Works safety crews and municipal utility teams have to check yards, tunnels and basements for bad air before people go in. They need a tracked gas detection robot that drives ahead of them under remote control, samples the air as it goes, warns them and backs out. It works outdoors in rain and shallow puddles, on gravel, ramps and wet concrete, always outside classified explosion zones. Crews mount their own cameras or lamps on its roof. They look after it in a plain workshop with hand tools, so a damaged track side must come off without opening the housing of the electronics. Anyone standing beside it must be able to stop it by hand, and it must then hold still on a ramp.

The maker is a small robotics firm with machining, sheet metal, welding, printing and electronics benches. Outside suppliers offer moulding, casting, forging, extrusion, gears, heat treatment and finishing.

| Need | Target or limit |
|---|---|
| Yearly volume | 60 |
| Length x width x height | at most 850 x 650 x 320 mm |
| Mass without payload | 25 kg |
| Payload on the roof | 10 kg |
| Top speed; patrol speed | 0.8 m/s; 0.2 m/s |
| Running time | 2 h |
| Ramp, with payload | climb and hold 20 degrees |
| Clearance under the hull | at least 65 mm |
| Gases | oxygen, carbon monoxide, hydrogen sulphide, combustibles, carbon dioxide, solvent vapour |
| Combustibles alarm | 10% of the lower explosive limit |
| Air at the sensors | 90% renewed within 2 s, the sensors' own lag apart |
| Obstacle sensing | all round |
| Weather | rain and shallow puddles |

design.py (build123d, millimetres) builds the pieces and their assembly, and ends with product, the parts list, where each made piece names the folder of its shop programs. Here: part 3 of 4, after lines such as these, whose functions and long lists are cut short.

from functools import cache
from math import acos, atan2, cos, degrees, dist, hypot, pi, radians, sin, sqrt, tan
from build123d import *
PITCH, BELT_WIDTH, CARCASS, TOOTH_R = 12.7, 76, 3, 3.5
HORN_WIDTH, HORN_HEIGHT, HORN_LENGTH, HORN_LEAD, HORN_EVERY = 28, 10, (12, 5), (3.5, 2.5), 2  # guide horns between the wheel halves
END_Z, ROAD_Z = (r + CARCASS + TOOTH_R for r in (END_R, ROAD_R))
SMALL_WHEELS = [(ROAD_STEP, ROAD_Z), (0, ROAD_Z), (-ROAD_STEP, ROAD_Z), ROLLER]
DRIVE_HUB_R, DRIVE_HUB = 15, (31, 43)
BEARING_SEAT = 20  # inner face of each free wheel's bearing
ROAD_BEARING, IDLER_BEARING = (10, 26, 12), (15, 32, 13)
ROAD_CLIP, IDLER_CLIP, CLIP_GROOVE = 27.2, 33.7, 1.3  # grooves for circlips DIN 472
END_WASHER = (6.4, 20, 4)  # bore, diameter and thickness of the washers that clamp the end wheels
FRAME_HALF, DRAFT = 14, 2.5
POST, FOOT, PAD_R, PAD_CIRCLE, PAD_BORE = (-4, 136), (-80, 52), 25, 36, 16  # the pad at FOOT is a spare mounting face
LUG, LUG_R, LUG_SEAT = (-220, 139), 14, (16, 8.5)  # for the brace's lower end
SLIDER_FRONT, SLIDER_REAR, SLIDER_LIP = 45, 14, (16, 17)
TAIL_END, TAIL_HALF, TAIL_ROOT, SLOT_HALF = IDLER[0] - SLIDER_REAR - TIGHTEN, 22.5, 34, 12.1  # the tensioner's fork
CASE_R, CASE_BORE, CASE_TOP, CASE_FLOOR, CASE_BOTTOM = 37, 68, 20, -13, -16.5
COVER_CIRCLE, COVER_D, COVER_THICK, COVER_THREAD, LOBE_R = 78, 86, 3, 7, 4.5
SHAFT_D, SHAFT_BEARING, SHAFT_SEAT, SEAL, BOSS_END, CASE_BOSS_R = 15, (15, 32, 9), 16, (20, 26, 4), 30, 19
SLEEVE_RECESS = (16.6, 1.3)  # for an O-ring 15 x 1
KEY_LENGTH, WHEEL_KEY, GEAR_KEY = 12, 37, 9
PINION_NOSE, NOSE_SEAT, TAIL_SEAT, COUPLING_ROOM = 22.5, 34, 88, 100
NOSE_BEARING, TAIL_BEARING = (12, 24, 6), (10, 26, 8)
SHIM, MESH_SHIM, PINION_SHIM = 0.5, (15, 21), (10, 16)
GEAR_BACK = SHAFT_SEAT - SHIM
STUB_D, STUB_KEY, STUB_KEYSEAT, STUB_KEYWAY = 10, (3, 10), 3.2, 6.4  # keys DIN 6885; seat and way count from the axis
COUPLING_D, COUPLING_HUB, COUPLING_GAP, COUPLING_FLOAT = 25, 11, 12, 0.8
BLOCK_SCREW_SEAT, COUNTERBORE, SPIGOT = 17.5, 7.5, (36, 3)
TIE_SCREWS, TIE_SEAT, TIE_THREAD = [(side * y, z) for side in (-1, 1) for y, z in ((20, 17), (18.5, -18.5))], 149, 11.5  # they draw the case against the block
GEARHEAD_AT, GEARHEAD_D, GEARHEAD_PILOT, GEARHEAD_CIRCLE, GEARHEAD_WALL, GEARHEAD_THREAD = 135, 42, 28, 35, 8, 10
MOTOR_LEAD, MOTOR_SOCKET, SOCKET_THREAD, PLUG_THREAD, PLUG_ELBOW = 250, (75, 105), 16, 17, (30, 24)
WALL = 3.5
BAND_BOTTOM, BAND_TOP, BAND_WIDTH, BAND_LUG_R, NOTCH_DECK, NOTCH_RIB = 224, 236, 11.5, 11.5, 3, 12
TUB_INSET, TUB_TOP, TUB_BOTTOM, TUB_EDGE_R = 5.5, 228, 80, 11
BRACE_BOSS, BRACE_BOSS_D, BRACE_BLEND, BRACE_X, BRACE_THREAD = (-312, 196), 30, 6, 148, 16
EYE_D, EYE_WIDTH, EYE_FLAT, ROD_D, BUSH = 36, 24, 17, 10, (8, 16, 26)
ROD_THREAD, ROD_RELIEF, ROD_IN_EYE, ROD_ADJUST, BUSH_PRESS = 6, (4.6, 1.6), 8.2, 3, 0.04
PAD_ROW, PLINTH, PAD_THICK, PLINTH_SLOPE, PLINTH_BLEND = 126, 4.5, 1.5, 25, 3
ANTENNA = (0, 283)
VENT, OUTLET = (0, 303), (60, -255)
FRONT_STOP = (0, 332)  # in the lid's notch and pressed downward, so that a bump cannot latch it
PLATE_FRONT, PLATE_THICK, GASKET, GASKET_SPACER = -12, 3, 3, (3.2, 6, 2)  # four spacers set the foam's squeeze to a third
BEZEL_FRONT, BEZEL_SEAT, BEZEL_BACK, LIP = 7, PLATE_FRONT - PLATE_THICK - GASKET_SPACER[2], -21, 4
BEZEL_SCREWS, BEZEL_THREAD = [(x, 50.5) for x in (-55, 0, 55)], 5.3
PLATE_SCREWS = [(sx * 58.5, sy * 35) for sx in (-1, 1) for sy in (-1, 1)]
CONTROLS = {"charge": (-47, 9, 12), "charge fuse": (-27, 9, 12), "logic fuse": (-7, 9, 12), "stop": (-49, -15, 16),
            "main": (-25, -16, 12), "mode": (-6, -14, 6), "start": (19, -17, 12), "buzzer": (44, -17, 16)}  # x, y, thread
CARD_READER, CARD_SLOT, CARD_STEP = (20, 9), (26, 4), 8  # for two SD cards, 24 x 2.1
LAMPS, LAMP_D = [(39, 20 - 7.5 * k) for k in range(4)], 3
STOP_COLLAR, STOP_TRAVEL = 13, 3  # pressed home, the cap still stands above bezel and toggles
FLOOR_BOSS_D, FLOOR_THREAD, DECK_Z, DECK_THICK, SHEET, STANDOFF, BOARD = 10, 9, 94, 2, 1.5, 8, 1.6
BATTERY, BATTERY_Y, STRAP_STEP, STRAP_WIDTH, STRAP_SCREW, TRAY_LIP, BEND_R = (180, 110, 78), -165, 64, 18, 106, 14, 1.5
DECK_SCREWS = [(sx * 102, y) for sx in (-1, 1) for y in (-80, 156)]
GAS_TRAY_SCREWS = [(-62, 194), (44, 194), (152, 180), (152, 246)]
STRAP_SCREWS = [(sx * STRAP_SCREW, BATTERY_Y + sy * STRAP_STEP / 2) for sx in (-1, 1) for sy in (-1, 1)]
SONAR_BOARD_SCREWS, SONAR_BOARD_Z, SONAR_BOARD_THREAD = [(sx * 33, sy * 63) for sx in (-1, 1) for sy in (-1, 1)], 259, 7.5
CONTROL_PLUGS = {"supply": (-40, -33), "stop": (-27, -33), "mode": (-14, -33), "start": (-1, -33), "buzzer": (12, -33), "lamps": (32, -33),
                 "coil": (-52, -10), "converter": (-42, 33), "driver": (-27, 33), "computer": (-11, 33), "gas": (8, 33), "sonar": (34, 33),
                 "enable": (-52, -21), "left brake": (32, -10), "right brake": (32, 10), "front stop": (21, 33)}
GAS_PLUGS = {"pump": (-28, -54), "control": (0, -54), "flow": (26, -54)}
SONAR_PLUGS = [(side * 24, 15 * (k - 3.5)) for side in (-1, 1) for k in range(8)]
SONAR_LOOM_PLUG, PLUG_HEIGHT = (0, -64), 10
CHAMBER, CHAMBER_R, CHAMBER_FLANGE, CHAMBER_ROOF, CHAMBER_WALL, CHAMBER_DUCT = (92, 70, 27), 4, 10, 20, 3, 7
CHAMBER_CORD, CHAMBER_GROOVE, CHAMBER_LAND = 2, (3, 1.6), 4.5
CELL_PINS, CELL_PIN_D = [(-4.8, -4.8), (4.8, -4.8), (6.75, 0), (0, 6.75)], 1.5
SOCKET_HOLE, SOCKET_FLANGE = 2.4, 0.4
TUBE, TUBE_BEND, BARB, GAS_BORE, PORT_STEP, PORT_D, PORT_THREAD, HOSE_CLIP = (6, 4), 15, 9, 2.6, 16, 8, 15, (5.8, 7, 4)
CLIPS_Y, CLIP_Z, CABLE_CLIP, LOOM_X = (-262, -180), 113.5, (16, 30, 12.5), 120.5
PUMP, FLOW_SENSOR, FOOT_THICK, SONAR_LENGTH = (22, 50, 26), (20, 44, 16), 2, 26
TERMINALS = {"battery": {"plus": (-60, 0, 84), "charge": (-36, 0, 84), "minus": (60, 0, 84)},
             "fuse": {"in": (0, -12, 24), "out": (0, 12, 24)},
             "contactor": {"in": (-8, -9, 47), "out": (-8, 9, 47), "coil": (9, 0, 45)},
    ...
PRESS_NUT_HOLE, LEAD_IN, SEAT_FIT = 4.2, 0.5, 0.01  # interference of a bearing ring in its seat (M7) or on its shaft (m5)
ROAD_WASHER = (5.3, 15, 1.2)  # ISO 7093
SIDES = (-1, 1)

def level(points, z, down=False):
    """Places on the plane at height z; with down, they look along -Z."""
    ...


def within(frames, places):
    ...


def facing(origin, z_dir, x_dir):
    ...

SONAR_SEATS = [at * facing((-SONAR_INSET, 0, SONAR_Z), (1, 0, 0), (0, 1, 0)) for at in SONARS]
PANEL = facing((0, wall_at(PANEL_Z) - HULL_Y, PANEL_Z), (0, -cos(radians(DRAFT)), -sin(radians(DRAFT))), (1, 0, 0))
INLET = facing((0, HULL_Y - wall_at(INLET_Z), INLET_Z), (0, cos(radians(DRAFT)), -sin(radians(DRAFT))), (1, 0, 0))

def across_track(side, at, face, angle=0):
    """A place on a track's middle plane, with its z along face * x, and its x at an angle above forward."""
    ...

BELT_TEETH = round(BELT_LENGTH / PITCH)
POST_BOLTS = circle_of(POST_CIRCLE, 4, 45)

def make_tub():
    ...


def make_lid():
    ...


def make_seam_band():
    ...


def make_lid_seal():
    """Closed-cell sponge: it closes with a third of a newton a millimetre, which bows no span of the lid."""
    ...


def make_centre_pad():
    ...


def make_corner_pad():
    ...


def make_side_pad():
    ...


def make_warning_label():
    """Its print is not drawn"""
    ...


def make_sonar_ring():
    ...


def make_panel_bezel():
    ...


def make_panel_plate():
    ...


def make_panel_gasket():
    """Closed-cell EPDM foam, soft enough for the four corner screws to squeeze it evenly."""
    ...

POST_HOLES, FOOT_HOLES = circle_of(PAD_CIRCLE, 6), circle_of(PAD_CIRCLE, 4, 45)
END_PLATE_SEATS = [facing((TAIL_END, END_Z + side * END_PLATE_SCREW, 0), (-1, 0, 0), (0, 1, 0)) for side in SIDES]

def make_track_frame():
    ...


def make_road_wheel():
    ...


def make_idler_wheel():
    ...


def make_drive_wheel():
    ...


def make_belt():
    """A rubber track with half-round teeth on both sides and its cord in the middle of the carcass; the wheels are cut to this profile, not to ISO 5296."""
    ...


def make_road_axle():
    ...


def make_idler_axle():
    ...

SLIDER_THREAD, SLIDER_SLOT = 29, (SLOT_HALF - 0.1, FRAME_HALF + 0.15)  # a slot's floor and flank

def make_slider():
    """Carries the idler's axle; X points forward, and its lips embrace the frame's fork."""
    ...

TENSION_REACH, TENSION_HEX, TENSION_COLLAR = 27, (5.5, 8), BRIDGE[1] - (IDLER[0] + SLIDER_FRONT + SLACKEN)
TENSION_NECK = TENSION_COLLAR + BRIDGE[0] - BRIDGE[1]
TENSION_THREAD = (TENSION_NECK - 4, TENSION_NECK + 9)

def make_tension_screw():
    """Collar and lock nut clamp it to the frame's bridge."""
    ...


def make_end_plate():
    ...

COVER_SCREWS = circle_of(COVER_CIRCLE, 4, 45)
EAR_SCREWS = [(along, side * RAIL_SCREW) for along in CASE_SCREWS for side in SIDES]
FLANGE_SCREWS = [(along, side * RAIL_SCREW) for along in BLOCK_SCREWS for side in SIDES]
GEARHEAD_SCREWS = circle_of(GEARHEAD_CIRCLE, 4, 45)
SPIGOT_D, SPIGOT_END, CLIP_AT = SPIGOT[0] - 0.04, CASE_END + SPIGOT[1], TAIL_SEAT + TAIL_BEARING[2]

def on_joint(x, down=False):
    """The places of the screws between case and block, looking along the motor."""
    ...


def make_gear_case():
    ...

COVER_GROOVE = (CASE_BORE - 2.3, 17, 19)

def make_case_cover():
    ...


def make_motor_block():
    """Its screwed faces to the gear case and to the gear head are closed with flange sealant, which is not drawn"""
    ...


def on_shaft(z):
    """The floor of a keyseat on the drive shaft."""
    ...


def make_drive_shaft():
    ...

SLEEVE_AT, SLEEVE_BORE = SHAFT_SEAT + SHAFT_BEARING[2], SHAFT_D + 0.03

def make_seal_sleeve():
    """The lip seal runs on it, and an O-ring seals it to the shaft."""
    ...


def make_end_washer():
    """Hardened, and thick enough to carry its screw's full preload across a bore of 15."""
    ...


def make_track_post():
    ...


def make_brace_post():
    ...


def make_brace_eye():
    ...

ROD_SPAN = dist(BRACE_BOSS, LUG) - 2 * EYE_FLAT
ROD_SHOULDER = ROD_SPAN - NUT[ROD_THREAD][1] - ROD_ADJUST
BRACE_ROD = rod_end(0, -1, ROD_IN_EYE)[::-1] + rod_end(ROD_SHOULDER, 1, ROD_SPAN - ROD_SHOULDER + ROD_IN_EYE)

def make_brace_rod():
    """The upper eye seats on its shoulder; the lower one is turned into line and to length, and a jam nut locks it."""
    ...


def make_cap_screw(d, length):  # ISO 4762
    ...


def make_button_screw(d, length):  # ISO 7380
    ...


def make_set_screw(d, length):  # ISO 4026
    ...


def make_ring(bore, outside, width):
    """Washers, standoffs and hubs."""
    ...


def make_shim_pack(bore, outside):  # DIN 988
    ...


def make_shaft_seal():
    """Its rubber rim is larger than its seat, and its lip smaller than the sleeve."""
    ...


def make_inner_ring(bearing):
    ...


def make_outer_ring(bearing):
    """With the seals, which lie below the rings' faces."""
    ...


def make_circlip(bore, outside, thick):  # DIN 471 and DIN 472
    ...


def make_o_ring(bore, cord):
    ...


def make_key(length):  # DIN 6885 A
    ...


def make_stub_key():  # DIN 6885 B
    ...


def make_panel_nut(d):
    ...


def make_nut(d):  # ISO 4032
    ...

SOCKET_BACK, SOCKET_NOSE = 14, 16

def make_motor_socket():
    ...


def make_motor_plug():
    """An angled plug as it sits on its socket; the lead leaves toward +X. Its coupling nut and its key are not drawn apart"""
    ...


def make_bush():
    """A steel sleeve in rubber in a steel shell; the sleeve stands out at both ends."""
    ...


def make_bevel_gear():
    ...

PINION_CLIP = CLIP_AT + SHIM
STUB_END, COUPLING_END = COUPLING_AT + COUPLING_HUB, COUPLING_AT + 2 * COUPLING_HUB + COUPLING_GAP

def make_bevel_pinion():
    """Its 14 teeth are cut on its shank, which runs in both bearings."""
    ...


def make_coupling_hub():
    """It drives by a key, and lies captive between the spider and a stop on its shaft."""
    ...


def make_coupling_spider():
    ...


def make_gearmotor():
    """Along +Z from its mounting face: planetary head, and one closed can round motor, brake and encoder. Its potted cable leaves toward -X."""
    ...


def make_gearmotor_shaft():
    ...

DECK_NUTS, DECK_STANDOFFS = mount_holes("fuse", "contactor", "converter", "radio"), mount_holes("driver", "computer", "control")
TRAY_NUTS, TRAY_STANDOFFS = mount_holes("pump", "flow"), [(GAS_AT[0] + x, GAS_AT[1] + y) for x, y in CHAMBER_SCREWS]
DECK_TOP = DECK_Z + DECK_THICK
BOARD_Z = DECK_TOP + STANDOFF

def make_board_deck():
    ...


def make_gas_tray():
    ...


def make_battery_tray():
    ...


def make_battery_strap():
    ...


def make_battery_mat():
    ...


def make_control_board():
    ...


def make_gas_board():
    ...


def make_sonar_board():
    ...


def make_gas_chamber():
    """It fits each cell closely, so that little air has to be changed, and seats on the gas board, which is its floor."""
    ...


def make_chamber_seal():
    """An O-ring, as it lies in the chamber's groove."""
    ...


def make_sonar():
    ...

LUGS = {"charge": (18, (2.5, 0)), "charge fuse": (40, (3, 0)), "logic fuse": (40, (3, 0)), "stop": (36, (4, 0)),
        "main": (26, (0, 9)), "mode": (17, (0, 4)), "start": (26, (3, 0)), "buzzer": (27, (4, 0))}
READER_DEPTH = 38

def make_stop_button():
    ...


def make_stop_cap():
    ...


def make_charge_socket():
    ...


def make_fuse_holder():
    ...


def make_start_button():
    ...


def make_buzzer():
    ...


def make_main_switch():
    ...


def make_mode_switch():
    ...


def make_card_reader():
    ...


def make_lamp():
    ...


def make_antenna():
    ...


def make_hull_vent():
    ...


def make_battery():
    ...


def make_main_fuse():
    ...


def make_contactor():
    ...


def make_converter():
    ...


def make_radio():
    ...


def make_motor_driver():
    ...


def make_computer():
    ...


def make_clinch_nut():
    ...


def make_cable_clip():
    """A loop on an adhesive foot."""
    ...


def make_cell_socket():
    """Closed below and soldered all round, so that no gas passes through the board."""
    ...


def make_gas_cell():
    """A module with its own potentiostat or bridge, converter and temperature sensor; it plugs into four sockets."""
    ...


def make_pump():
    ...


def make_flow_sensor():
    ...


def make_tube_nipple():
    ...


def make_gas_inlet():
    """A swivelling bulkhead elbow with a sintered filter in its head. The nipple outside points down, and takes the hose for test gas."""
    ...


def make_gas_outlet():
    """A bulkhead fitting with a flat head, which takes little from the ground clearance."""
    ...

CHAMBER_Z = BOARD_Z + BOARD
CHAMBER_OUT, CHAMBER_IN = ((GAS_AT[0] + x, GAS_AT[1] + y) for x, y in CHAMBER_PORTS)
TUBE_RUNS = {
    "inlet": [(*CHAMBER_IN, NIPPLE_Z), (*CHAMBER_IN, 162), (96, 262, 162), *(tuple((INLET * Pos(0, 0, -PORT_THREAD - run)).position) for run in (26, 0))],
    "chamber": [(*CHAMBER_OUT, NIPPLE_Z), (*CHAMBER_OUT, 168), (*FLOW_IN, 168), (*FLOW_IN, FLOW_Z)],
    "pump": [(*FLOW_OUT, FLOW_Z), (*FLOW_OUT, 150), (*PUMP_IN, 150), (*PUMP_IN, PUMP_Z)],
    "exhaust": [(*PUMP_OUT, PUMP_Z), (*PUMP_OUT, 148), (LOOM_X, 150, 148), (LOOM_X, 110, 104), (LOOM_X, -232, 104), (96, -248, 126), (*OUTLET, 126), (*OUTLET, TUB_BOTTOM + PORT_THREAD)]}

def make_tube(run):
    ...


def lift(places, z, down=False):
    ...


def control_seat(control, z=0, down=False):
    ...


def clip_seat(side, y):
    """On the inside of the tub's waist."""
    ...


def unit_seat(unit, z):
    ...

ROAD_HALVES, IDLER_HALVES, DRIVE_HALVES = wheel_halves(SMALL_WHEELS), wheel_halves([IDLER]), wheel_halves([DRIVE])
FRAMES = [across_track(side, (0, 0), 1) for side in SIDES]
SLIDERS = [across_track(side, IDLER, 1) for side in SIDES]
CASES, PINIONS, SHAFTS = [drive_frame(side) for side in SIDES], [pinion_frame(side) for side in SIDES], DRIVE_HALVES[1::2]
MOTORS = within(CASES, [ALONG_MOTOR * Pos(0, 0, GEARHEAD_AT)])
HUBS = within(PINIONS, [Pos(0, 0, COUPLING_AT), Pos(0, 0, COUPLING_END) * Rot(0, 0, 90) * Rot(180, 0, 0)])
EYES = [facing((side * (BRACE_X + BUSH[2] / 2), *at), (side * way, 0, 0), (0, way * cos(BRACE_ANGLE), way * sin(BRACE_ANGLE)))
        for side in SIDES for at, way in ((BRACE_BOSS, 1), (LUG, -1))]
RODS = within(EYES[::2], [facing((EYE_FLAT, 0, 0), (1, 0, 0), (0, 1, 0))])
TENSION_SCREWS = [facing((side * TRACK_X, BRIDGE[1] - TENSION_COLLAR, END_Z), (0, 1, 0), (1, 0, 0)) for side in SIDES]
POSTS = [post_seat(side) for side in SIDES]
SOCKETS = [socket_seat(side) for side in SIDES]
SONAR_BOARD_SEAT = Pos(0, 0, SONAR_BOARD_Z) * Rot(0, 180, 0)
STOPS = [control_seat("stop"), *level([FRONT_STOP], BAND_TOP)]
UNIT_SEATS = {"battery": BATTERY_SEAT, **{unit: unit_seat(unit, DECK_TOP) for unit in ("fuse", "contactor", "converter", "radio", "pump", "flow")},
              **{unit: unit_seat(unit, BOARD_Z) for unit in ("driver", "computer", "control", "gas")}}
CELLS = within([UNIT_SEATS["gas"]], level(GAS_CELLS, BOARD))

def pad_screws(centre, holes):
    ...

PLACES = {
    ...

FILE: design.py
    "Sonar ring": SONAR_SEATS,
    "Sonar": lift(SONAR_SEATS, PAD_THICK),
    "Sonar board": [SONAR_BOARD_SEAT],
    "Antenna": level([ANTENNA], BAND_TOP),
    "Hull vent": level([VENT], BAND_TOP),
    "Gas inlet": lift([INLET], 0, down=True), "Inlet nut": lift([INLET], -WALL, down=True), "Gas outlet": level([OUTLET], TUB_BOTTOM),
    "Cable clip": [clip_seat(side, y) for side in SIDES for y in CLIPS_Y],
    "Motor socket": SOCKETS, "Motor plug": SOCKETS,
    "Socket nut": lift(SOCKETS, -WALL, down=True),
    # panel
    "Panel bezel": [PANEL],
    "Bezel screw, thread lock": within([PANEL], level(BEZEL_SCREWS, -WALL, down=True)),
    "Panel gasket": lift([PANEL], BEZEL_SEAT),
    "Gasket spacer": within([PANEL], level(PLATE_SCREWS, BEZEL_SEAT)),
    "Panel plate": lift([PANEL], PLATE_FRONT - PLATE_THICK),
    "Panel screw, thread lock": within([PANEL], level(PLATE_SCREWS, PLATE_FRONT)),
    "Stop button": STOPS, "Stop cap": lift(STOPS, STOP_COLLAR),
    "Charge socket": [control_seat("charge")],
    "Charge fuse": [control_seat("charge fuse")], "Logic fuse": [control_seat("logic fuse")],
    "Start button": [control_seat("start")], "Buzzer": [control_seat("buzzer")],
    "Main switch": [control_seat("main")], "Mode switch": [control_seat("mode")],
    "Card reader": within([PANEL], level([CARD_READER], PLATE_FRONT)),
    "Lamp": within([PANEL], level(LAMPS, PLATE_FRONT - PLATE_THICK - 1)),
    "Large panel nut": [control_seat(control, -PLATE_THICK, True) for control in ("stop", "buzzer")] + level([FRONT_STOP], BAND_TOP - NOTCH_DECK, down=True),
    "Panel nut": [control_seat(control, -PLATE_THICK, True) for control in ("charge", "charge fuse", "logic fuse", "start")] + [control_seat("main")],
    "Small panel nut": [control_seat("mode")],
    # track units
    "Track frame": FRAMES, "Track belt": FRAMES,
    "Track post": POSTS,
    "Post screw, thread lock": within(POSTS, level(POST_BOLTS, 7)),
    "Frame screw, thread lock": pad_screws(POST, POST_HOLES),
    "Brace post": [facing((side * (BRACE_X + BUSH[2]), *LUG), (side, 0, 0), (0, 1, 0)) for side in SIDES],
    "Lug screw, thread lock": [across_track(side, LUG, side) * Pos(0, 0, FRAME_HALF - LUG_SEAT[1]) for side in SIDES],
    "Brace eye": EYES, "Brace bush": EYES,
    "Brace rod": RODS, "Brace nut": lift(RODS, ROD_SPAN, down=True),
    "Brace screw, thread lock": lift(EYES, BUSH[2] / 2),
    "Bush set screw, thread lock": within(EYES, [facing((-BUSH[1] / 2 - 8, 0, 0), (-1, 0, 0), (0, 1, 0))]),
    "Road axle": within(FRAMES, level(SMALL_WHEELS, 0)),
    "Road wheel": ROAD_HALVES,
    "Road bearing outer ring": lift(ROAD_HALVES, BEARING_SEAT), "Road bearing inner ring": lift(ROAD_HALVES, BEARING_SEAT),
    "Road circlip": lift(ROAD_HALVES, BEARING_SEAT + ROAD_BEARING[2]),
    "Road washer": lift(ROAD_HALVES, BEARING_SEAT + ROAD_BEARING[2]),
    "Road screw, thread lock": lift(ROAD_HALVES, BEARING_SEAT + ROAD_BEARING[2] + ROAD_WASHER[2]),
    "Slider": SLIDERS, "Idler axle": SLIDERS,
    "Tension screw": TENSION_SCREWS, "Tension lock nut": lift(TENSION_SCREWS, TENSION_NECK),
    "End plate": within(FRAMES, [facing((TAIL_END, END_Z, 0), (-1, 0, 0), (0, 1, 0))]),
    "End plate screw, thread lock": lift(within(FRAMES, END_PLATE_SEATS), DECK_THICK),
    "Idler wheel": IDLER_HALVES,
    "Idler bearing outer ring": lift(IDLER_HALVES, BEARING_SEAT), "Idler bearing inner ring": lift(IDLER_HALVES, BEARING_SEAT),
    "Idler circlip": lift(IDLER_HALVES, BEARING_SEAT + IDLER_BEARING[2]),
    "Idler washer": lift(IDLER_HALVES, BEARING_SEAT + IDLER_BEARING[2]),
    "Idler screw, thread lock": lift(IDLER_HALVES, BEARING_SEAT + IDLER_BEARING[2] + END_WASHER[2]),
    # drives
    "Gear case": CASES, "Case cover": CASES, "Motor block": CASES,
    "Cover O-ring": lift(CASES, sum(COVER_GROOVE[1:]) / 2),
    "Cover screw, thread lock": within(CASES, level(COVER_SCREWS, CASE_TOP + COVER_THICK)),
    "Case screw, thread lock": within(CASES, level(EAR_SCREWS, -FRAME_HALF, down=True)),
    "Block screw, thread lock": within(CASES, level(FLANGE_SCREWS, BLOCK_SCREW_SEAT)),
    "Tie screw, thread lock": within(CASES, on_joint(TIE_SEAT)),
    "Gearmotor": MOTORS,
    "Gearmotor shaft": [at * Pos(0, 0, GEARHEAD_AT) * Rot(0, 0, 90) for at in PINIONS],
    "Gearhead screw, thread lock": within(MOTORS, level(GEARHEAD_SCREWS, -GEARHEAD_WALL, down=True)),
    "Coupling hub": HUBS,
    "Coupling spider": lift(PINIONS, STUB_END),
    "Coupling key": within(HUBS, [Pos(STUB_KEYSEAT, 0, COUPLING_HUB)]),
    "Bevel pinion": PINIONS,
    "Nose bearing outer ring": lift(PINIONS, NOSE_SEAT), "Nose bearing inner ring": lift(PINIONS, NOSE_SEAT),
    "Tail bearing outer ring": lift(PINIONS, TAIL_SEAT), "Tail bearing inner ring": lift(PINIONS, TAIL_SEAT),
    "Pinion circlip": lift(PINIONS, PINION_CLIP), "Case circlip": lift(PINIONS, CLIP_AT),
    "Pinion shim": within(PINIONS, [Pos(0, 0, TAIL_SEAT - SHIM), Pos(0, 0, CLIP_AT)]),
    "Mesh shim": lift(DRIVE_HALVES, GEAR_BACK),
    "Drive shaft": SHAFTS, "Bevel gear": SHAFTS,
    "Gear key": within(SHAFTS, [on_shaft(GEAR_KEY)]),
    "Wheel key": within(DRIVE_HALVES, [on_shaft(WHEEL_KEY)]),
    "Shaft bearing outer ring": lift(DRIVE_HALVES, SHAFT_SEAT), "Shaft bearing inner ring": lift(DRIVE_HALVES, SHAFT_SEAT),
    "Shaft seal": lift(DRIVE_HALVES, BOSS_END - SEAL[2]),
    "Sleeve O-ring": lift(DRIVE_HALVES, SLEEVE_AT + SLEEVE_RECESS[1] / 2),
    "Seal sleeve": DRIVE_HALVES, "Drive wheel": DRIVE_HALVES,
    "Drive washer": lift(DRIVE_HALVES, DRIVE_HUB[1]),
    "Drive screw, thread lock": lift(DRIVE_HALVES, DRIVE_HUB[1] + END_WASHER[2]),
    # inside the hull
    "Board deck": [Pos(0, 0, DECK_Z)], "Gas tray": [Pos(0, 0, DECK_Z)],
    "Floor screw, thread lock": level(DECK_SCREWS + GAS_TRAY_SCREWS, DECK_TOP) + level(STRAP_SCREWS, DECK_Z + 2 * SHEET),
    "Clinch nut": level(DECK_NUTS + TRAY_NUTS, DECK_Z, down=True),
    "Standoff": level(DECK_STANDOFFS + TRAY_STANDOFFS, DECK_Z),
    "Unit screw, locking patch": level(DECK_NUTS + TRAY_NUTS, DECK_TOP + FOOT_THICK),
    "Board screw, locking patch": level(DECK_STANDOFFS, BOARD_Z + BOARD) + level(SONAR_BOARD_SCREWS, SONAR_BOARD_Z - BOARD, down=True),
    **{name: [UNIT_SEATS[unit]] for name, unit in (
        ("Battery", "battery"), ("Main fuse", "fuse"), ("Contactor", "contactor"), ("Converter", "converter"), ("Radio", "radio"), ("Motor driver", "driver"),
        ("Computer", "computer"), ("Control board", "control"), ("Gas board", "gas"), ("Pump", "pump"), ("Flow sensor", "flow"))},
    "Battery tray": [Pos(0, BATTERY_Y, DECK_Z)], "Battery mat": [Pos(0, BATTERY_Y, DECK_Z + SHEET)],
    "Battery strap": [Pos(0, BATTERY_Y + side * STRAP_STEP / 2, DECK_Z + SHEET) for side in SIDES],
    "Cell socket": within(CELLS, level(CELL_PINS, 0)), "Gas cell": lift(CELLS, SOCKET_FLANGE),
    "Chamber seal": [unit_seat("gas", CHAMBER_Z + CHAMBER_GROOVE[1] / 2)], "Gas chamber": [unit_seat("gas", CHAMBER_Z)],
    "Chamber screw, locking patch": level(TRAY_STANDOFFS, CHAMBER_Z + CHAMBER_FLANGE),
    "Tube nipple": level([CHAMBER_IN, CHAMBER_OUT], CHAMBER_Z + CHAMBER[2]),
    "Hose clip": [Pos(*TUBE_RUNS["exhaust"][end]) * Pos(0, 0, 1.5) for end in (0, -1)],
    **{f"{run.title()} tube": [Pos()] for run in TUBE_RUNS}}


def copies(piece, name):
    return [at * piece for at in PLACES[name]]


# ================================================================ names, order of assembly and wiring
def every(*names):
    return [f"{name}-{k + 1}" for name in names for k in range(len(PLACES[name]))]


def of(side, *names):
    """The copies that belong to the left or the right track."""
    return [copy for name in names for half in [len(PLACES[name]) // 2] for copy in every(name)[half * (side > 0):][:half]]


def rings(bearing, k):
    return [f"{bearing} outer ring-{k}", f"{bearing} inner ring-{k}"]


def axis_of(copy, way=1):
    """The direction of a copy's own Z."""
    name, _, number = copy.rpartition("-")
    return [round(way * v, 5) for v in Plane(PLACES[name][int(number) - 1]).z_dir]


def put(things, way=None, travel=60):
    things = [things] if isinstance(things, str) else things
    return {"put": things, "from": list(way), "travel": travel} if way else {"put": things}


def drive_in(things, travel=60, way=1):
    """Puts each copy along its own axis; those that share a direction share a step."""
    ways = dict.fromkeys(tuple(axis_of(copy, way)) for copy in things)
    return [put([copy for copy in things if tuple(axis_of(copy, way)) == along], along, travel) for along in ways]


def group(name, steps_aside, way, travel):
    return [{"group": name, "steps": steps_aside}, put("@" + name, way, travel)]


SIDE_NAME = {-1: "left", 1: "right"}
ABOVE, BELOW = (0, 0, 1), (0, 0, -1)


def free_wheel(kind, k):
    """A wheel half gets its bearing and circlip on the bench, and is then screwed to its axle."""
    wheel = f"{kind} wheel-{k}"
    out = axis_of(wheel)
    return [*group(f"{kind} wheel {k}", [put(wheel), put(rings(f"{kind} bearing", k), out, 25), put(f"{kind} circlip-{k}", out, 15)], out, 40),
            put(f"{kind} washer-{k}", out, 20), put(f"{kind} screw, thread lock-{k}", out, 30)]

def track_unit(side):
    """One track unit, built on the bench."""
    n, name, out, inward = 1 + (side > 0), SIDE_NAME[side], (side, 0, 0), (-side, 0, 0)
    inner, outer = 2 * n - 1, 2 * n
    rearward, forward = axis_of(f"Bevel pinion-{n}"), axis_of(f"Bevel pinion-{n}", -1)

    def key(k):
        return put(f"Coupling key-{k}", [round(v, 5) for v in Plane(HUBS[k - 1]).x_dir], 10)

    pinion = [put(f"Bevel pinion-{n}"), put(rings("Nose bearing", n), rearward, 85), put(f"Pinion shim-{inner}", rearward, 30), put(rings("Tail bearing", n), rearward, 30),
              put(f"Pinion shim-{outer}", rearward, 20), put(f"Pinion circlip-{n}", rearward, 20), key(inner)]
    shaft_steps = [put(f"Drive shaft-{n}"), *drive_in([f"Gear key-{n}"], 15), put(f"Bevel gear-{n}", out, 50), *drive_in(of(side, "Mesh shim"), 35)]
    cover = [put(f"Case cover-{n}"), put(rings("Shaft bearing", outer), inward, 20), put(f"Shaft seal-{outer}", out, 15), put(f"Cover O-ring-{n}", inward, 10)]
    motor = [put(of(side, "Gearmotor", "Gearmotor shaft")), key(outer), put(f"Coupling hub-{outer}", forward, 25),
             put(f"Motor block-{n}", forward, 100), *drive_in(of(side, "Gearhead screw, thread lock"), 50)]
    drive = [put(f"Gear case-{n}"), put(rings("Shaft bearing", inner), out, 60), put(f"Shaft seal-{inner}", inward, 15),
             *group(f"{name} pinion", pinion, rearward, 110), put(f"Case circlip-{n}", rearward, 35), put(f"Coupling hub-{inner}", rearward, 35), put(f"Coupling spider-{n}", rearward, 25),
             *group(f"{name} drive shaft", shaft_steps, out, 80), *group(f"{name} cover", cover, out, 40),
             *drive_in(of(side, "Cover screw, thread lock"), 30), *drive_in(of(side, "Sleeve O-ring"), 25), *drive_in(of(side, "Seal sleeve"), 25),
             *drive_in(of(side, "Wheel key"), 50), *group(f"{name} motor", motor, rearward, 40), *drive_in(of(side, "Tie screw, thread lock"), 180)]
    adjuster = [put(f"Tension screw-{n}"), *drive_in([f"Tension lock nut-{n}"], 25)]

    def halves(face):
        return [*(step for k in range(8 * n - 7 + face, 8 * n + 1, 2) for step in free_wheel("Road", k)), *free_wheel("Idler", inner + face),
                *(step for piece in ("wheel", "washer", "screw, thread lock") for step in drive_in([f"Drive {piece}-{inner + face}"], 45))]

    return [put(f"Track frame-{n}"), *drive_in(of(side, "Road axle")), *group(f"{name} adjuster", adjuster, (1, 0, 0), 40),
            *group(f"{name} slider", [put(f"Slider-{n}"), *drive_in([f"Idler axle-{n}"])], (0, -1, 0), 85),
            put(f"End plate-{n}", (0, -1, 0), 20), *drive_in(of(side, "End plate screw, thread lock"), 25),
            *group(f"{name} drive", drive, out, 70), *drive_in(of(side, "Block screw, thread lock"), 30), *drive_in(of(side, "Case screw, thread lock"), 50),
            *halves(0), put(f"Track belt-{n}", out, 100), *halves(1)]


def brace(side):
    n = 1 + (side > 0)
    upper, lower = 2 * n - 1, 2 * n
    down = axis_of(f"Brace rod-{n}")
    return [put(f"Brace rod-{n}"), put(f"Brace eye-{upper}", axis_of(f"Brace rod-{n}", -1), 25), put(f"Brace nut-{n}", down, 25), put(f"Brace eye-{lower}", down, 25),
            *drive_in(of(side, "Brace bush"), 40), *drive_in(of(side, "Bush set screw, thread lock"), 20),
            put(f"Brace post-{n}", (side, 0, 0), 20), *drive_in([f"Brace screw, thread lock-{lower}"])]


def from_inside(things, away):
    """Copies that are lowered into the open tub, and then pushed home along their own axis."""
    return [{"put": [copy], "path": [[away * v for v in axis_of(copy)], [0, 0, 200]]} for copy in things]


def assembly_order():
    rear, front = axis_of("Panel bezel-1"), axis_of("Panel bezel-1", -1)
    nuts, standoffs, unit_screws, floor_screws = every("Clinch nut"), every("Standoff"), every("Unit screw, locking patch"), every("Floor screw, thread lock")
    on_deck, on_posts = len(DECK_NUTS), len(DECK_STANDOFFS)
    panel = [put("Panel plate-1"), put(["Stop button-1", "Stop cap-1"], rear), put(every("Charge socket", "Charge fuse", "Logic fuse", "Start button", "Buzzer"), rear),
             *drive_in(every("Large panel nut")[:2] + every("Panel nut")[:4]), put(every("Main switch", "Mode switch", "Card reader", "Lamp"), front),
             *drive_in(every("Panel nut")[4:] + every("Small panel nut"), 40)]
    deck = [put("Board deck-1"), put(nuts[:on_deck] + standoffs[:on_posts], BELOW, 20),
            put(every("Main fuse", "Contactor", "Converter", "Radio", "Motor driver", "Computer", "Control board"), ABOVE),
            put(unit_screws[:on_deck] + every("Board screw, locking patch")[:on_posts], ABOVE)]
    gas = [put("Gas tray-1"), put(nuts[on_deck:] + standoffs[on_posts:], BELOW, 20), put(every("Pump", "Flow sensor"), ABOVE), put(unit_screws[on_deck:], ABOVE),
           *group("gas board", [put("Gas board-1"), put(every("Cell socket"), ABOVE, 15)], ABOVE, 60), put(every("Gas cell"), ABOVE),
           *group("chamber", [put("Gas chamber-1"), put("Chamber seal-1", BELOW, 15)], ABOVE, 60), put(every("Chamber screw, locking patch", "Tube nipple"), ABOVE),
           put("Pump tube-1", ABOVE), put("Chamber tube-1", ABOVE)]
    lid = [put("Lid-1"), put(every("Centre pad", "Corner pad", "Side pad", "Warning label"), ABOVE, 20), put(every("Payload plug"), ABOVE, 20), *drive_in(every("Sonar ring"), 20), *drive_in(every("Sonar"), 40),
           put("Sonar board-1", BELOW, 40), put(every("Board screw, locking patch")[on_posts:], BELOW, 40)]
    band = [put("Seam band-1"), put(["Stop button-2", "Stop cap-2"], ABOVE), put("Large panel nut-3", BELOW)]
    order = [put("Tub-1"), put("Panel bezel-1", rear, 40), *drive_in(every("Gas inlet"), 40, -1), *from_inside(every("Bezel screw, thread lock", "Inlet nut"), 30),
             *group("seam band", band, ABOVE, 60), put(every("Antenna", "Hull vent"), ABOVE, 40), put("Gas outlet-1", BELOW, 40), *drive_in(every("Motor socket"), 30),
             *from_inside(every("Socket nut", "Cable clip"), 30)]
    for side in SIDES:
        n, out = 1 + (side > 0), (side, 0, 0)
        order += [put(f"Track post-{n}", out, 30), *drive_in(of(side, "Post screw, thread lock"), 70), *group(f"{SIDE_NAME[side]} brace", brace(side), out, 60),
                  *drive_in([f"Brace screw, thread lock-{2 * n - 1}"]), *group(f"{SIDE_NAME[side]} track", track_unit(side), out, 100),
                  *drive_in(of(side, "Frame screw, thread lock", "Lug screw, thread lock"), 70),
                  {"put": [f"Motor plug-{n}"], "path": [[11 * v for v in axis_of(f"Motor plug-{n}")], [0, 0, -55], [-100 * side, 0, 0]]}]
    return [*order, put("Panel gasket-1", rear, 40), put(every("Gasket spacer"), rear, 40), *group("panel", panel, rear, 70), put(every("Panel screw, thread lock"), rear, 40),
            *group("deck", deck, ABOVE, 180), put(floor_screws[:4], ABOVE, 180),
            *group("gas unit", gas, ABOVE, 180), put(floor_screws[4:8], ABOVE, 200),
            {"put": ["Inlet tube-1"], "in_place": "threaded"},  # it is bent in under the notch and pushed onto its nipples
            {"put": ["Exhaust tube-1"], "in_place": "threaded"},  # through the clips
            {"put": every("Hose clip"), "in_place": "opened"},
            *(put(every(name), ABOVE, 180) for name in ("Battery tray", "Battery mat", "Battery", "Battery strap")), put(floor_screws[8:], ABOVE, 180),
            put("Lid seal-1", ABOVE, 30), *group("lid", lid, ABOVE, 60), put(every("Lid screw, locking patch"), ABOVE)]


def cable(d, colour, *points):
    """A cable along straight runs, with bends of four diameters' radius, or three if it is thick."""
    points, through = [Vector(p) for p in points], []
    ways = [(b - a).normalized() for a, b in zip(points, points[1:])]
    through.append((points[0], ways[0]))
    for corner, before, after in zip(points[1:], ways, ways[1:]):
        reach = (4 if d < 7 else 3) * d * tan(radians(before.get_angle(after)) / 2)
        through += [(corner - before * reach, before), (corner + after * reach, after)]
    through.append((points[-1], ways[-1]))
    return {"d": d, "finish": f"{colour} plastic", "through": [["hull", [round(v, 2) for v in at], [round(v, 4) for v in way]] for at, way in through]}


def leaving(seat, x, y, z, run):
    """A cable's end, and the point to which it runs straight out along the seat's Z."""
    return [(seat * Pos(x, y, z + far)).position for far in (0, run)]


def terminal(unit, name, height):
    """From a unit's terminal straight up to a height."""
    plugs = {"control": CONTROL_PLUGS, "gas": GAS_PLUGS}
    x, y, z = (*plugs[unit][name], BOARD + PLUG_HEIGHT) if unit in plugs else TERMINALS[unit][name]
    return leaving(UNIT_SEATS[unit], x, y, z, height - z - UNIT_SEATS[unit].position.Z)


def lug(control, which, run):
    """From a panel control's lug (-1 or 1), or from both (0), straight back."""
    reach, (x, y) = LUGS[control]
    return leaving(control_seat(control), which * x, which * y, -reach, -run)


def lead(d, colour, start, end, *between):
    return cable(d, colour, *start, *between, *end[::-1])


def overhead(d, colour, start, end, height, *between):
    """From one terminal up, across and down into another."""
    return lead(d, colour, terminal(*start, height), terminal(*end, height), *((x, y, height) for x, y in between))


def along_wall(d, colour, start, end, side, column, z):
    """From the panel through the clips on one wall, which leaves the battery free to be lifted out."""
    x, turn = side * (LOOM_X + 2 * column), end[1]
    return lead(d, colour, start, end, (x, start[1].Y, z), (x, turn.Y - 55, z), (x, turn.Y - 25, turn.Z))


def wiring():
    power = [
        overhead(4, "red", ("battery", "plus"), ("fuse", "in"), 204),
        along_wall(4, "red", lug("main", -1, 34), terminal("fuse", "out", 146), -1, 0, 108),
        along_wall(4, "red", lug("main", 1, 40), terminal("contactor", "in", 164), -1, 0, 114),
        overhead(4, "red", ("contactor", "out"), ("driver", "plus"), 166),
        lead(4, "black", terminal("battery", "minus", 204), terminal("driver", "minus", 204)),
        lead(3, "red", lug("main", 1, 30), lug("logic fuse", 1, 16)),
        along_wall(2, "red", lug("logic fuse", -1, 30), terminal("control", "supply", 150), -1, 0, 120),
        overhead(2, "black", ("driver", "minus"), ("control", "supply"), 134),
        lead(2, "red", lug("charge", 1, 32), lug("charge fuse", 1, 10)),
        lead(2, "red", lug("charge fuse", -1, 50), terminal("battery", "charge", 198), (-36, -230, 198)),
        lead(2, "black", lug("charge", -1, 70), terminal("battery", "minus", 206), (-10, -225, 206))]
    motors = []
    for side, motor, socket in zip(SIDES, MOTORS, SOCKETS):
        name, outlet = SIDE_NAME[side], leaving(motor * Rot(0, -90, 0), MOTOR_LEAD - GEARHEAD_AT, 0, 23, 28)
        tail, brake = leaving(socket * Rot(0, 90, 0), -PLUG_ELBOW[1], 0, PLUG_ELBOW[0], 45), leaving(socket, -5.5, 0, -SOCKET_BACK, -14)
        power_pair = leaving(socket, 1.5, 0, -SOCKET_BACK, -23)
        motors += [lead(9, "black", outlet, tail, (outlet[1].X, tail[1].Y, 165)),  # a loop of slack, so that the plug can be drawn
                   lead(7, "black", power_pair, terminal("driver", name, 160), (power_pair[1].X, power_pair[1].Y, 160)),
                   lead(3, "red", brake, terminal("control", f"{name} brake", 184), (brake[1].X, brake[1].Y, 184))]
    panel = [along_wall(3, "grey", start, terminal("control", plug, height), 1, column, z) for plug, start, height, column, z in (
        ("stop", lug("stop", 0, 26), 152, 1, 123), ("mode", lug("mode", 0, 42), 147, -1, 123), ("start", lug("start", 0, 37), 142, 1, 118),
        ("buzzer", lug("buzzer", 0, 32), 137, -1, 118), ("lamps", leaving(PANEL, *LAMPS[1], PLATE_FRONT - PLATE_THICK - 5, -56), 132, -1, 113))]
    data = [along_wall(4, "grey", leaving(PANEL, *CARD_READER, PLATE_FRONT - READER_DEPTH, -20), terminal("computer", "data", 150), 1, 0.9, 111),
            overhead(3, "grey", ("control", "coil"), ("contactor", "coil"), 158),
            overhead(3, "grey", ("control", "enable"), ("driver", "enable"), 145),
            overhead(3, "red", ("control", "converter"), ("converter", "in"), 140),
            overhead(3, "red", ("converter", "out"), ("computer", "supply"), 136),
            overhead(3, "grey", ("control", "driver"), ("driver", "serial"), 130),
            overhead(3, "grey", ("control", "computer"), ("computer", "serial"), 176),
            lead(3, "grey", leaving(STOPS[1], 0, 0, -LUGS["stop"][0], -16), terminal("control", "front stop", 184)),
            overhead(3, "grey", ("computer", "radio"), ("radio", "data"), 132),
            lead(3, "black", terminal("radio", "aerial", 195), [(*ANTENNA, BAND_TOP - 12), (*ANTENNA, 195)]),
            overhead(4, "grey", ("control", "gas"), ("gas", "control"), 172),
            overhead(2, "red", ("gas", "pump"), ("pump", "leads"), 138),
            overhead(2, "grey", ("gas", "flow"), ("flow", "leads"), 130, (110, 166), (0, 164)),
            lead(5, "grey", terminal("control", "sonar", 180), leaving(SONAR_BOARD_SEAT, *SONAR_LOOM_PLUG, BOARD + PLUG_HEIGHT, 34), (110, 70, 196), (125, -10, 213), (80, -64, 213))]
    plugs = [(-x, y) for x, y in SONAR_PLUGS]
    sonars = [lead(3, "black", leaving(PLACES["Sonar"][k], 0, 0, -SONAR_LENGTH, -22), leaving(SONAR_BOARD_SEAT, x, y, BOARD + PLUG_HEIGHT, 18), (-2.6 * x, y * 1.4, 231))
              for k, (x, y) in zip((12, *range(6), 14, 13, *range(6, 12), 15), plugs)]
    return power + motors + panel + data + sonars


def made(folder, material, finish, **more):
    return {"folder": folder, "material": material, "finish": finish, **more}


def bought(name, finish=None, grams=None, **more):
    return {"bought": name, **({"finish": finish} if finish else {}), **({"grams": grams} if grams else {}), **more}


def thread(male, d, pitch, start, end, at=(0, 0)):
    return {"male": male, "d": d, "pitch": pitch, "from": [*at, start], "to": [*at, end]}


if __name__ == "__main__":
    assembly = Compound(children=[
        *copies(make_tub(), "Tub"),  # Tub
        *copies(make_seam_band(), "Seam band"),  # Seam band
        *copies(make_lid(), "Lid"),  # Lid
        *copies(make_lid_seal(), "Lid seal"),  # Lid seal
        *copies(make_cap_screw(4, 12), "Lid screw, locking patch"),  # Lid screw, locking patch
        *copies(make_centre_pad(), "Centre pad"),  # Centre pad
        *copies(make_corner_pad(), "Corner pad"),  # Corner pad
        *copies(make_side_pad(), "Side pad"),  # Side pad
        *copies(make_warning_label(), "Warning label"),  # Warning label
        *copies(make_set_screw(5, 10), "Payload plug"),  # Payload plug
        *copies(make_sonar_ring(), "Sonar ring"),  # Sonar ring
        *copies(make_sonar(), "Sonar"),  # Sonar
        *copies(make_sonar_board(), "Sonar board"),  # Sonar board
        *copies(make_antenna(), "Antenna"),  # Antenna
        *copies(make_hull_vent(), "Hull vent"),  # Hull vent
        *copies(make_gas_inlet(), "Gas inlet"),  # Gas inlet
        *copies(make_panel_nut(PORT_D), "Inlet nut"),  # Inlet nut
        *copies(make_gas_outlet(), "Gas outlet"),  # Gas outlet
        *copies(make_cable_clip(), "Cable clip"),  # Cable clip
        *copies(make_motor_socket(), "Motor socket"),  # Motor socket
        *copies(make_motor_plug(), "Motor plug"),  # Motor plug
        *copies(make_panel_nut(SOCKET_THREAD), "Socket nut"),  # Socket nut
        *copies(make_panel_bezel(), "Panel bezel"),  # Panel bezel
        *copies(make_cap_screw(3, 8), "Bezel screw, thread lock"),  # Bezel screw, thread lock
        *copies(make_panel_gasket(), "Panel gasket"),  # Panel gasket
        *copies(make_ring(*GASKET_SPACER), "Gasket spacer"),  # Gasket spacer
        *copies(make_panel_plate(), "Panel plate"),  # Panel plate
        *copies(make_button_screw(3, 10), "Panel screw, thread lock"),  # Panel screw, thread lock
        *copies(make_stop_button(), "Stop button"),  # Stop button
        *copies(make_stop_cap(), "Stop cap"),  # Stop cap
        *copies(make_charge_socket(), "Charge socket"),  # Charge socket
        *copies(make_fuse_holder(), "Charge fuse"),  # Charge fuse
        *copies(make_fuse_holder(), "Logic fuse"),  # Logic fuse
        *copies(make_start_button(), "Start button"),  # Start button
        *copies(make_buzzer(), "Buzzer"),  # Buzzer
        *copies(make_main_switch(), "Main switch"),  # Main switch
        *copies(make_mode_switch(), "Mode switch"),  # Mode switch
        *copies(make_card_reader(), "Card reader"),  # Card reader
        *copies(make_lamp(), "Lamp"),  # Lamp
        *copies(make_panel_nut(16), "Large panel nut"),  # Large panel nut
        *copies(make_panel_nut(12), "Panel nut"),  # Panel nut
        *copies(make_panel_nut(6), "Small panel nut"),  # Small panel nut
        *copies(make_track_frame(), "Track frame"),  # Track frame
        *copies(make_belt(), "Track belt"),  # Track belt
        *copies(make_track_post(), "Track post"),  # Track post
        *copies(make_cap_screw(6, 16), "Post screw, thread lock"),  # Post screw, thread lock
        *copies(make_cap_screw(5, 30), "Frame screw, thread lock"),  # Frame screw, thread lock
        *copies(make_brace_post(), "Brace post"),  # Brace post
        *copies(make_cap_screw(8, 30), "Lug screw, thread lock"),  # Lug screw, thread lock
        *copies(make_brace_eye(), "Brace eye"),  # Brace eye
        *copies(make_bush(), "Brace bush"),  # Brace bush
        *copies(make_brace_rod(), "Brace rod"),  # Brace rod
        *copies(make_nut(ROD_THREAD), "Brace nut"),  # Brace nut
        *copies(make_button_screw(8, 40), "Brace screw, thread lock"),  # Brace screw, thread lock
        *copies(make_set_screw(5, 8), "Bush set screw, thread lock"),  # Bush set screw, thread lock
        *copies(make_road_axle(), "Road axle"),  # Road axle
        *copies(make_road_wheel(), "Road wheel"),  # Road wheel
        *copies(make_outer_ring(ROAD_BEARING), "Road bearing outer ring"),  # Road bearing outer ring
        *copies(make_inner_ring(ROAD_BEARING), "Road bearing inner ring"),  # Road bearing inner ring
        *copies(make_circlip(22.5, ROAD_CLIP, 1.2), "Road circlip"),  # Road circlip
        *copies(make_ring(*ROAD_WASHER), "Road washer"),  # Road washer
        *copies(make_button_screw(5, 12), "Road screw, thread lock"),  # Road screw, thread lock
        *copies(make_slider(), "Slider"),  # Slider
        *copies(make_idler_axle(), "Idler axle"),  # Idler axle
        *copies(make_tension_screw(), "Tension screw"),  # Tension screw
        *copies(make_nut(8), "Tension lock nut"),  # Tension lock nut
        *copies(make_end_plate(), "End plate"),  # End plate
        *copies(make_cap_screw(4, 10), "End plate screw, thread lock"),  # End plate screw, thread lock
        *copies(make_idler_wheel(), "Idler wheel"),  # Idler wheel
        *copies(make_outer_ring(IDLER_BEARING), "Idler bearing outer ring"),  # Idler bearing outer ring
        *copies(make_inner_ring(IDLER_BEARING), "Idler bearing inner ring"),  # Idler bearing inner ring
        *copies(make_circlip(28, IDLER_CLIP, 1.2), "Idler circlip"),  # Idler circlip
        *copies(make_end_washer(), "Idler washer"),  # Idler washer
        *copies(make_button_screw(6, 16), "Idler screw, thread lock"),  # Idler screw, thread lock
        *copies(make_gear_case(), "Gear case"),  # Gear case
        *copies(make_case_cover(), "Case cover"),  # Case cover
        *copies(make_motor_block(), "Motor block"),  # Motor block
        *copies(make_o_ring(65, 1.5), "Cover O-ring"),  # Cover O-ring
        *copies(make_cap_screw(3, 8), "Cover screw, thread lock"),  # Cover screw, thread lock
        *copies(make_cap_screw(4, 35), "Case screw, thread lock"),  # Case screw, thread lock
        *copies(make_cap_screw(4, 10), "Block screw, thread lock"),  # Block screw, thread lock
        *copies(make_cap_screw(4, 40), "Tie screw, thread lock"),  # Tie screw, thread lock
        *copies(make_gearmotor(), "Gearmotor"),  # Gearmotor
        *copies(make_gearmotor_shaft(), "Gearmotor shaft"),  # Gearmotor shaft
        *copies(make_cap_screw(4, 16), "Gearhead screw, thread lock"),  # Gearhead screw, thread lock
        *copies(make_coupling_hub(), "Coupling hub"),  # Coupling hub
        *copies(make_coupling_spider(), "Coupling spider"),  # Coupling spider
        *copies(make_stub_key(), "Coupling key"),  # Coupling key
        *copies(make_bevel_pinion(), "Bevel pinion"),  # Bevel pinion
        *copies(make_outer_ring(NOSE_BEARING), "Nose bearing outer ring"),  # Nose bearing outer ring
        *copies(make_inner_ring(NOSE_BEARING), "Nose bearing inner ring"),  # Nose bearing inner ring
        *copies(make_outer_ring(TAIL_BEARING), "Tail bearing outer ring"),  # Tail bearing outer ring
        *copies(make_inner_ring(TAIL_BEARING), "Tail bearing inner ring"),  # Tail bearing inner ring
        *copies(make_circlip(9.6, 13.5, 1), "Pinion circlip"),  # Pinion circlip
        *copies(make_circlip(22.5, ROAD_CLIP, 1.2), "Case circlip"),  # Case circlip
        *copies(make_shim_pack(*PINION_SHIM), "Pinion shim"),  # Pinion shim
        *copies(make_shim_pack(*MESH_SHIM), "Mesh shim"),  # Mesh shim
        *copies(make_drive_shaft(), "Drive shaft"),  # Drive shaft
        *copies(make_bevel_gear(), "Bevel gear"),  # Bevel gear
        *copies(make_key(KEY_LENGTH), "Gear key"),  # Gear key
        *copies(make_key(KEY_LENGTH), "Wheel key"),  # Wheel key
        *copies(make_outer_ring(SHAFT_BEARING), "Shaft bearing outer ring"),  # Shaft bearing outer ring
        *copies(make_inner_ring(SHAFT_BEARING), "Shaft bearing inner ring"),  # Shaft bearing inner ring
        *copies(make_shaft_seal(), "Shaft seal"),  # Shaft seal
        *copies(make_o_ring(SHAFT_D, 1), "Sleeve O-ring"),  # Sleeve O-ring
        *copies(make_seal_sleeve(), "Seal sleeve"),  # Seal sleeve
        *copies(make_drive_wheel(), "Drive wheel"),  # Drive wheel
        *copies(make_end_washer(), "Drive washer"),  # Drive washer
        *copies(make_cap_screw(6, 16), "Drive screw, thread lock"),  # Drive screw, thread lock
        *copies(make_board_deck(), "Board deck"),  # Board deck
        *copies(make_gas_tray(), "Gas tray"),  # Gas tray
        *copies(make_cap_screw(4, 10), "Floor screw, thread lock"),  # Floor screw, thread lock
        *copies(make_clinch_nut(), "Clinch nut"),  # Clinch nut
        *copies(make_ring(3, PRESS_NUT_HOLE, DECK_THICK + STANDOFF), "Standoff"),  # Standoff
        *copies(make_cap_screw(3, 6), "Unit screw, locking patch"),  # Unit screw, locking patch
        *copies(make_cap_screw(3, 8), "Board screw, locking patch"),  # Board screw, locking patch
        *copies(make_battery(), "Battery"),  # Battery
        *copies(make_main_fuse(), "Main fuse"),  # Main fuse
        *copies(make_contactor(), "Contactor"),  # Contactor
        *copies(make_converter(), "Converter"),  # Converter
        *copies(make_radio(), "Radio"),  # Radio
        *copies(make_motor_driver(), "Motor driver"),  # Motor driver
        *copies(make_computer(), "Computer"),  # Computer
        *copies(make_control_board(), "Control board"),  # Control board
        *copies(make_gas_board(), "Gas board"),  # Gas board
        *copies(make_pump(), "Pump"),  # Pump
        *copies(make_flow_sensor(), "Flow sensor"),  # Flow sensor
        *copies(make_battery_tray(), "Battery tray"),  # Battery tray
        *copies(make_battery_mat(), "Battery mat"),  # Battery mat
        *copies(make_battery_strap(), "Battery strap"),  # Battery strap
        *copies(make_cell_socket(), "Cell socket"),  # Cell socket
        *copies(make_gas_cell(), "Gas cell"),  # Gas cell
        *copies(make_chamber_seal(), "Chamber seal"),  # Chamber seal
        *copies(make_gas_chamber(), "Gas chamber"),  # Gas chamber
        *copies(make_cap_screw(3, 20), "Chamber screw, locking patch"),  # Chamber screw, locking patch
        *copies(make_tube_nipple(), "Tube nipple"),  # Tube nipple
        *copies(make_ring(*HOSE_CLIP), "Hose clip"),  # Hose clip
        *copies(make_tube("inlet"), "Inlet tube"),  # Inlet tube
        *copies(make_tube("pump"), "Pump tube"),  # Pump tube
        *copies(make_tube("chamber"), "Chamber tube"),  # Chamber tube
        *copies(make_tube("exhaust"), "Exhaust tube"),  # Exhaust tube
    ])

    CASTING, BAR, HARD_BAR, PLATE, STEEL = "aluminium A356", "aluminium 6061-T6", "aluminium 7075-T6", "aluminium 5052-H32", "stainless steel 303"  # the foundry treats the castings to T6
    BLUE, BRIGHT, BLACK, DARK = "#4a7fd6 paint", "aluminium", "black plastic", "blackened steel"
    GEARMOTOR = "geared brushless DC motor 24 V 150 W, IP67, 3 N m at 315 rpm, with planetary head, and holding brake 0.4 N m, Hall sensors and encoder in one closed can"
    COUPLING, STOP = "jaw coupling 25 x 34, keyed bores 10, 64 Shore D, 12 N m, 24 N m peak", "emergency stop button 16 mm, latching, normally closed, 24 V 3 A, with panel seal"
    ROAD_BALLS, IDLER_BALLS = "double row ball bearing 3000-2RS, 10 x 26 x 12", "double row ball bearing 3002-2RS, 15 x 32 x 13"
    FINE = {6: 0.75, 8: 1, 12: 1, 16: 1}

    def control_thread(control, start=0, end=-10):
        d = CONTROLS[control][2]
        return [thread(True, d, FINE[d], start, end)]

    pieces = {
        "Tub": made("tub", CASTING, BLUE),
        "Lid": made("lid", CASTING, BLUE),
        "Seam band": made("seam_band", BAR, BRIGHT),
        "Centre pad": made("centre_pad", PLATE, BRIGHT),
        "Corner pad": made("corner_pad", PLATE, BRIGHT),
        "Side pad": made("side_pad", PLATE, BRIGHT),
        "Sonar ring": made("sonar_ring", PLATE, BRIGHT),
        "Panel bezel": made("panel_bezel", BAR, BRIGHT),
        "Panel plate": made("panel_plate", PLATE, BRIGHT),
        "Panel gasket": made("panel_gasket", "foam", "black foam"),
        "Track frame": made("track_frame", CASTING, BLUE),
        "Track post": made("track_post", BAR, BRIGHT),
        "Brace post": made("brace_post", BAR, BRIGHT),
        "Brace eye": made("brace_eye", BAR, "black paint", threads=[{"male": False, "d": ROD_THREAD, "pitch": 1, "from": [EYE_FLAT, 0, 0], "to": [BUSH[1] / 2, 0, 0]}]),
        "Brace rod": made("brace_rod", HARD_BAR, "black paint",
                          threads=[thread(True, ROD_THREAD, 1, -ROD_RELIEF[1], BRACE_ROD[0][1]), thread(True, ROD_THREAD, 1, ROD_SHOULDER + ROD_RELIEF[1], BRACE_ROD[-1][1])]),
        "Road axle": made("road_axle", HARD_BAR, BRIGHT),
        "Idler axle": made("idler_axle", HARD_BAR, BRIGHT),
        "Road wheel": made("road_wheel", BAR, BRIGHT),
        "Idler wheel": made("idler_wheel", BAR, BRIGHT),
        "Drive wheel": made("drive_wheel", BAR, BRIGHT),
        "Slider": made("slider", BAR, BRIGHT, threads=[{"male": False, "d": 8, "pitch": 1.25, "from": [SLIDER_FRONT, 0, 0], "to": [SLIDER_FRONT - SLIDER_THREAD, 0, 0]}]),
        "Tension screw": made("tension_screw", STEEL, "stainless steel", threads=[thread(True, 8, 1.25, -2.5, -TENSION_REACH), thread(True, 8, 1.25, *TENSION_THREAD)]),
        "End plate": made("end_plate", PLATE, BRIGHT),
        "Gear case": made("gear_case", BAR, BRIGHT),
        "Case cover": made("case_cover", BAR, BRIGHT),
        "Motor block": made("motor_block", BAR, BRIGHT),
        "Drive shaft": made("drive_shaft", STEEL, "stainless steel"),
        "Seal sleeve": made("seal_sleeve", "stainless steel 420", "stainless steel"),
        **{name: made("end_washer", "stainless steel 420", "stainless steel") for name in ("Drive washer", "Idler washer")},
        "Board deck": made("board_deck", PLATE, BRIGHT),
        "Gas tray": made("gas_tray", PLATE, BRIGHT),
        "Battery tray": made("battery_tray", PLATE, BRIGHT),
        "Battery strap": made("battery_strap", PLATE, BRIGHT),
        "Battery mat": made("battery_mat", "foam", "black foam"),
        "Gas chamber": made("gas_chamber", "acetal (POM)", "white plastic"),
        "Control board": made("control_board", "FR4", "green plastic"),
        "Gas board": made("gas_board", "FR4", "green plastic"),
        "Sonar board": made("sonar_board", "FR4", "green plastic"),
        # The sealing rings that come with fittings and panel parts are not drawn
        # running gear
        "Track belt": bought(f"corded rubber track belt, 12.7 mm pitch, {BELT_WIDTH} wide, {BELT_TEETH} half-round teeth R{TOOTH_R} on both sides, guide horns {HORN_WIDTH} x {HORN_HEIGHT}",
                             "black rubber", 1060, material="rubber CR"),
        "Gearmotor": bought(GEARMOTOR, "dark grey paint", 930, threads=[thread(False, 4, 0.7, 0, GEARHEAD_THREAD, at) for at in GEARHEAD_SCREWS]),
        "Gearmotor shaft": bought(GEARMOTOR, "steel", 27),
        "Bevel gear": bought("bevel gear, module 1.5, 42 teeth, case hardened, keyed bore 15", "steel", 145, material="case-hardening steel 16MnCr5"),
        "Bevel pinion": bought("bevel pinion on its shank, module 1.5, 14 teeth, case hardened, matched to its gear", "steel", 78, material="case-hardening steel 16MnCr5"),
        "Coupling hub": bought(COUPLING + ", hub", BRIGHT, 14),
        "Coupling key": bought("parallel key DIN 6885 B 3 x 3 x 10", "steel"),
        **{name: bought(f"shim rings DIN 988 {bore} x {outside}, in a pack of 0.1 to 0.9", "steel") for name, (bore, outside) in (("Mesh shim", MESH_SHIM), ("Pinion shim", PINION_SHIM))},
        "Coupling spider": bought(COUPLING + ", spider", "green plastic", 4, material="TPU"),
        "Road bearing outer ring": bought(ROAD_BALLS, DARK, 16), "Road bearing inner ring": bought(ROAD_BALLS, "steel", 7),
        "Idler bearing outer ring": bought(IDLER_BALLS, DARK, 28), "Idler bearing inner ring": bought(IDLER_BALLS, "steel", 12),
        **{f"{place} bearing {ring} ring": bought(f"BEARING {number}") for place, number in (("Shaft", 6002), ("Nose", 6901), ("Tail", 6000)) for ring in ("outer", "inner")},
        **{name: bought("circlip DIN 472, 26 x 1.2", DARK, material="spring steel", flexible=True) for name in ("Road circlip", "Case circlip")},
        "Idler circlip": bought("circlip DIN 472, 32 x 1.2", DARK, material="spring steel", flexible=True),
        "Pinion circlip": bought("circlip DIN 471, 10 x 1", DARK, material="spring steel", flexible=True),
        "Shaft seal": bought("lip seal 20 x 26 x 4, NBR", "black rubber", 2, material="rubber NBR"),
        "Cover O-ring": bought("ORING 65x1.5", material="rubber NBR"), "Sleeve O-ring": bought("ORING 15x1", material="rubber NBR"),
        "Hull vent": bought("pressure vent M6 x 0.75 with membrane and sealing ring", BLACK, 1, threads=[thread(True, 6, 0.75, 0, -7)]),
        "Cable clip": bought("self-adhesive cable clip 30 x 16", "white plastic", material="PA6"),
        "Lid seal": bought("closed-cell EPDM sponge cord 4 x 4, spliced", "black foam", material="foam"),
        "Warning label": bought("self-adhesive outdoor label 200 x 70: no entry on this robot's word alone; probe high up from the entrance, then carry a gas detector at head height",
                                "yellow plastic", 8),
        "Brace bush": bought("rubber-metal bush 8 x 16 x 26", "steel", 18),
        "Gear key": bought("parallel key DIN 6885 A 5 x 5 x 12", "steel"), "Wheel key": bought("parallel key DIN 6885 A 5 x 5 x 12", "steel"),
        "Gasket spacer": bought("spacer ring 3.2 x 6 x 2", BRIGHT), "Payload plug": bought("ISO4026 M5x10", "stainless steel"),
        "Road washer": bought("washer ISO 7093 M5", "stainless steel"),
        "Lid screw, locking patch": bought("ISO4762 M4x12", "stainless steel"), "Bezel screw, thread lock": bought("ISO4762 M3x8"),
        "Panel screw, thread lock": bought("ISO7380 M3x10", DARK), "Post screw, thread lock": bought("ISO4762 M6x16"),
        "Frame screw, thread lock": bought("ISO4762 M5x30", DARK), "Lug screw, thread lock": bought("ISO4762 M8x30", "stainless steel"),
        "Brace screw, thread lock": bought("ISO7380 M8x40", "stainless steel"), "Bush set screw, thread lock": bought("ISO4026 M5x8", DARK),
        "Tension lock nut": bought("ISO4032 M8"), "Brace nut": bought("ISO4032 M6", DARK), "Road screw, thread lock": bought("ISO7380 M5x12", "stainless steel"),
        "End plate screw, thread lock": bought("ISO4762 M4x10"), "Idler screw, thread lock": bought("ISO7380 M6x16", "stainless steel"),
        "Cover screw, thread lock": bought("ISO4762 M3x8"), "Case screw, thread lock": bought("ISO4762 M4x35"),
        "Block screw, thread lock": bought("ISO4762 M4x10", DARK), "Gearhead screw, thread lock": bought("ISO4762 M4x16"),
        "Tie screw, thread lock": bought("ISO4762 M4x40", DARK), "Drive screw, thread lock": bought("ISO4762 M6x16", DARK),
        "Floor screw, thread lock": bought("ISO4762 M4x10"), "Unit screw, locking patch": bought("ISO4762 M3x6"),
        "Board screw, locking patch": bought("ISO4762 M3x8"), "Chamber screw, locking patch": bought("ISO4762 M3x20"),
        "Clinch nut": bought("CLINCH M3"), "Standoff": bought("STANDOFF M3x10"),
        "Motor socket": bought("hybrid panel socket M17, keyed, 3 poles of 14 A and 12 of 3 A, IP67, with sealing ring", "steel", 26,
                               threads=[thread(True, SOCKET_THREAD, 1, 0, -SOCKET_BACK), thread(True, PLUG_THREAD, 1, 3, SOCKET_NOSE)]),
        "Motor plug": bought("angled hybrid plug M17, keyed, 3 poles of 14 A and 12 of 3 A, IP67, for cable of 9 mm", BLACK, 48, threads=[thread(False, PLUG_THREAD, 1, 6, SOCKET_NOSE)]),
        **{name: bought(f"panel nut M{d} x {FINE[d]}", "steel", threads=[thread(False, d, FINE[d], 0, 2.5)])
           for name, d in (("Socket nut", SOCKET_THREAD), ("Inlet nut", PORT_D), ("Large panel nut", 16), ("Panel nut", 12), ("Small panel nut", 6))},
        # electrics
        "Battery": bought("LiFePO4 battery 25.6 V 12 Ah with protection board, thermistor and one-way charge input, 30 A", "dark grey plastic", 2500),
        "Main fuse": bought("blade fuse holder with fuse 30 A", BLACK, 18),
        "Charge fuse": bought("panel fuse holder 5 x 20 with fuse 5 A and panel seal", BLACK, 10, threads=control_thread("charge fuse")),
        "Logic fuse": bought("panel fuse holder 5 x 20 with fuse 3 A and panel seal", BLACK, 10, threads=control_thread("logic fuse")),
        # The toggles and the start button are drawn in one piece, without their travel
        "Main switch": bought("toggle switch 24 V 30 A, with panel seal", DARK, 28, threads=control_thread("main", 6, -PLATE_THICK)),
        "Mode switch": bought("toggle switch 24 V 2 A, three positions, with panel seal", DARK, 5, threads=control_thread("mode", 6, -PLATE_THICK)),
        "Stop button": bought(STOP, BLACK, 14, threads=control_thread("stop")), "Stop cap": bought(STOP, "#d8415c plastic", 4),
        "Start button": bought("push button 12 mm, 24 V 1 A, with panel seal", "#6f9f72 plastic", 6, threads=control_thread("start")),
        "Buzzer": bought("panel buzzer 24 V 20 mA, with panel seal", BLACK, 8, threads=control_thread("buzzer")),
        "Charge socket": bought("push-pull panel socket 12 mm, keyed, 2 poles, 5 A, with panel seal", "steel", 8, threads=control_thread("charge")),
        "Card reader": bought("twin SD card reader for panels, USB, closed behind its slots", BLACK, 14),
        "Lamp": bought("LED 3", "dark red plastic"),
        "Contactor": bought("sealed contactor 24 V 40 A, coil 1.8 W", BLACK, 70),
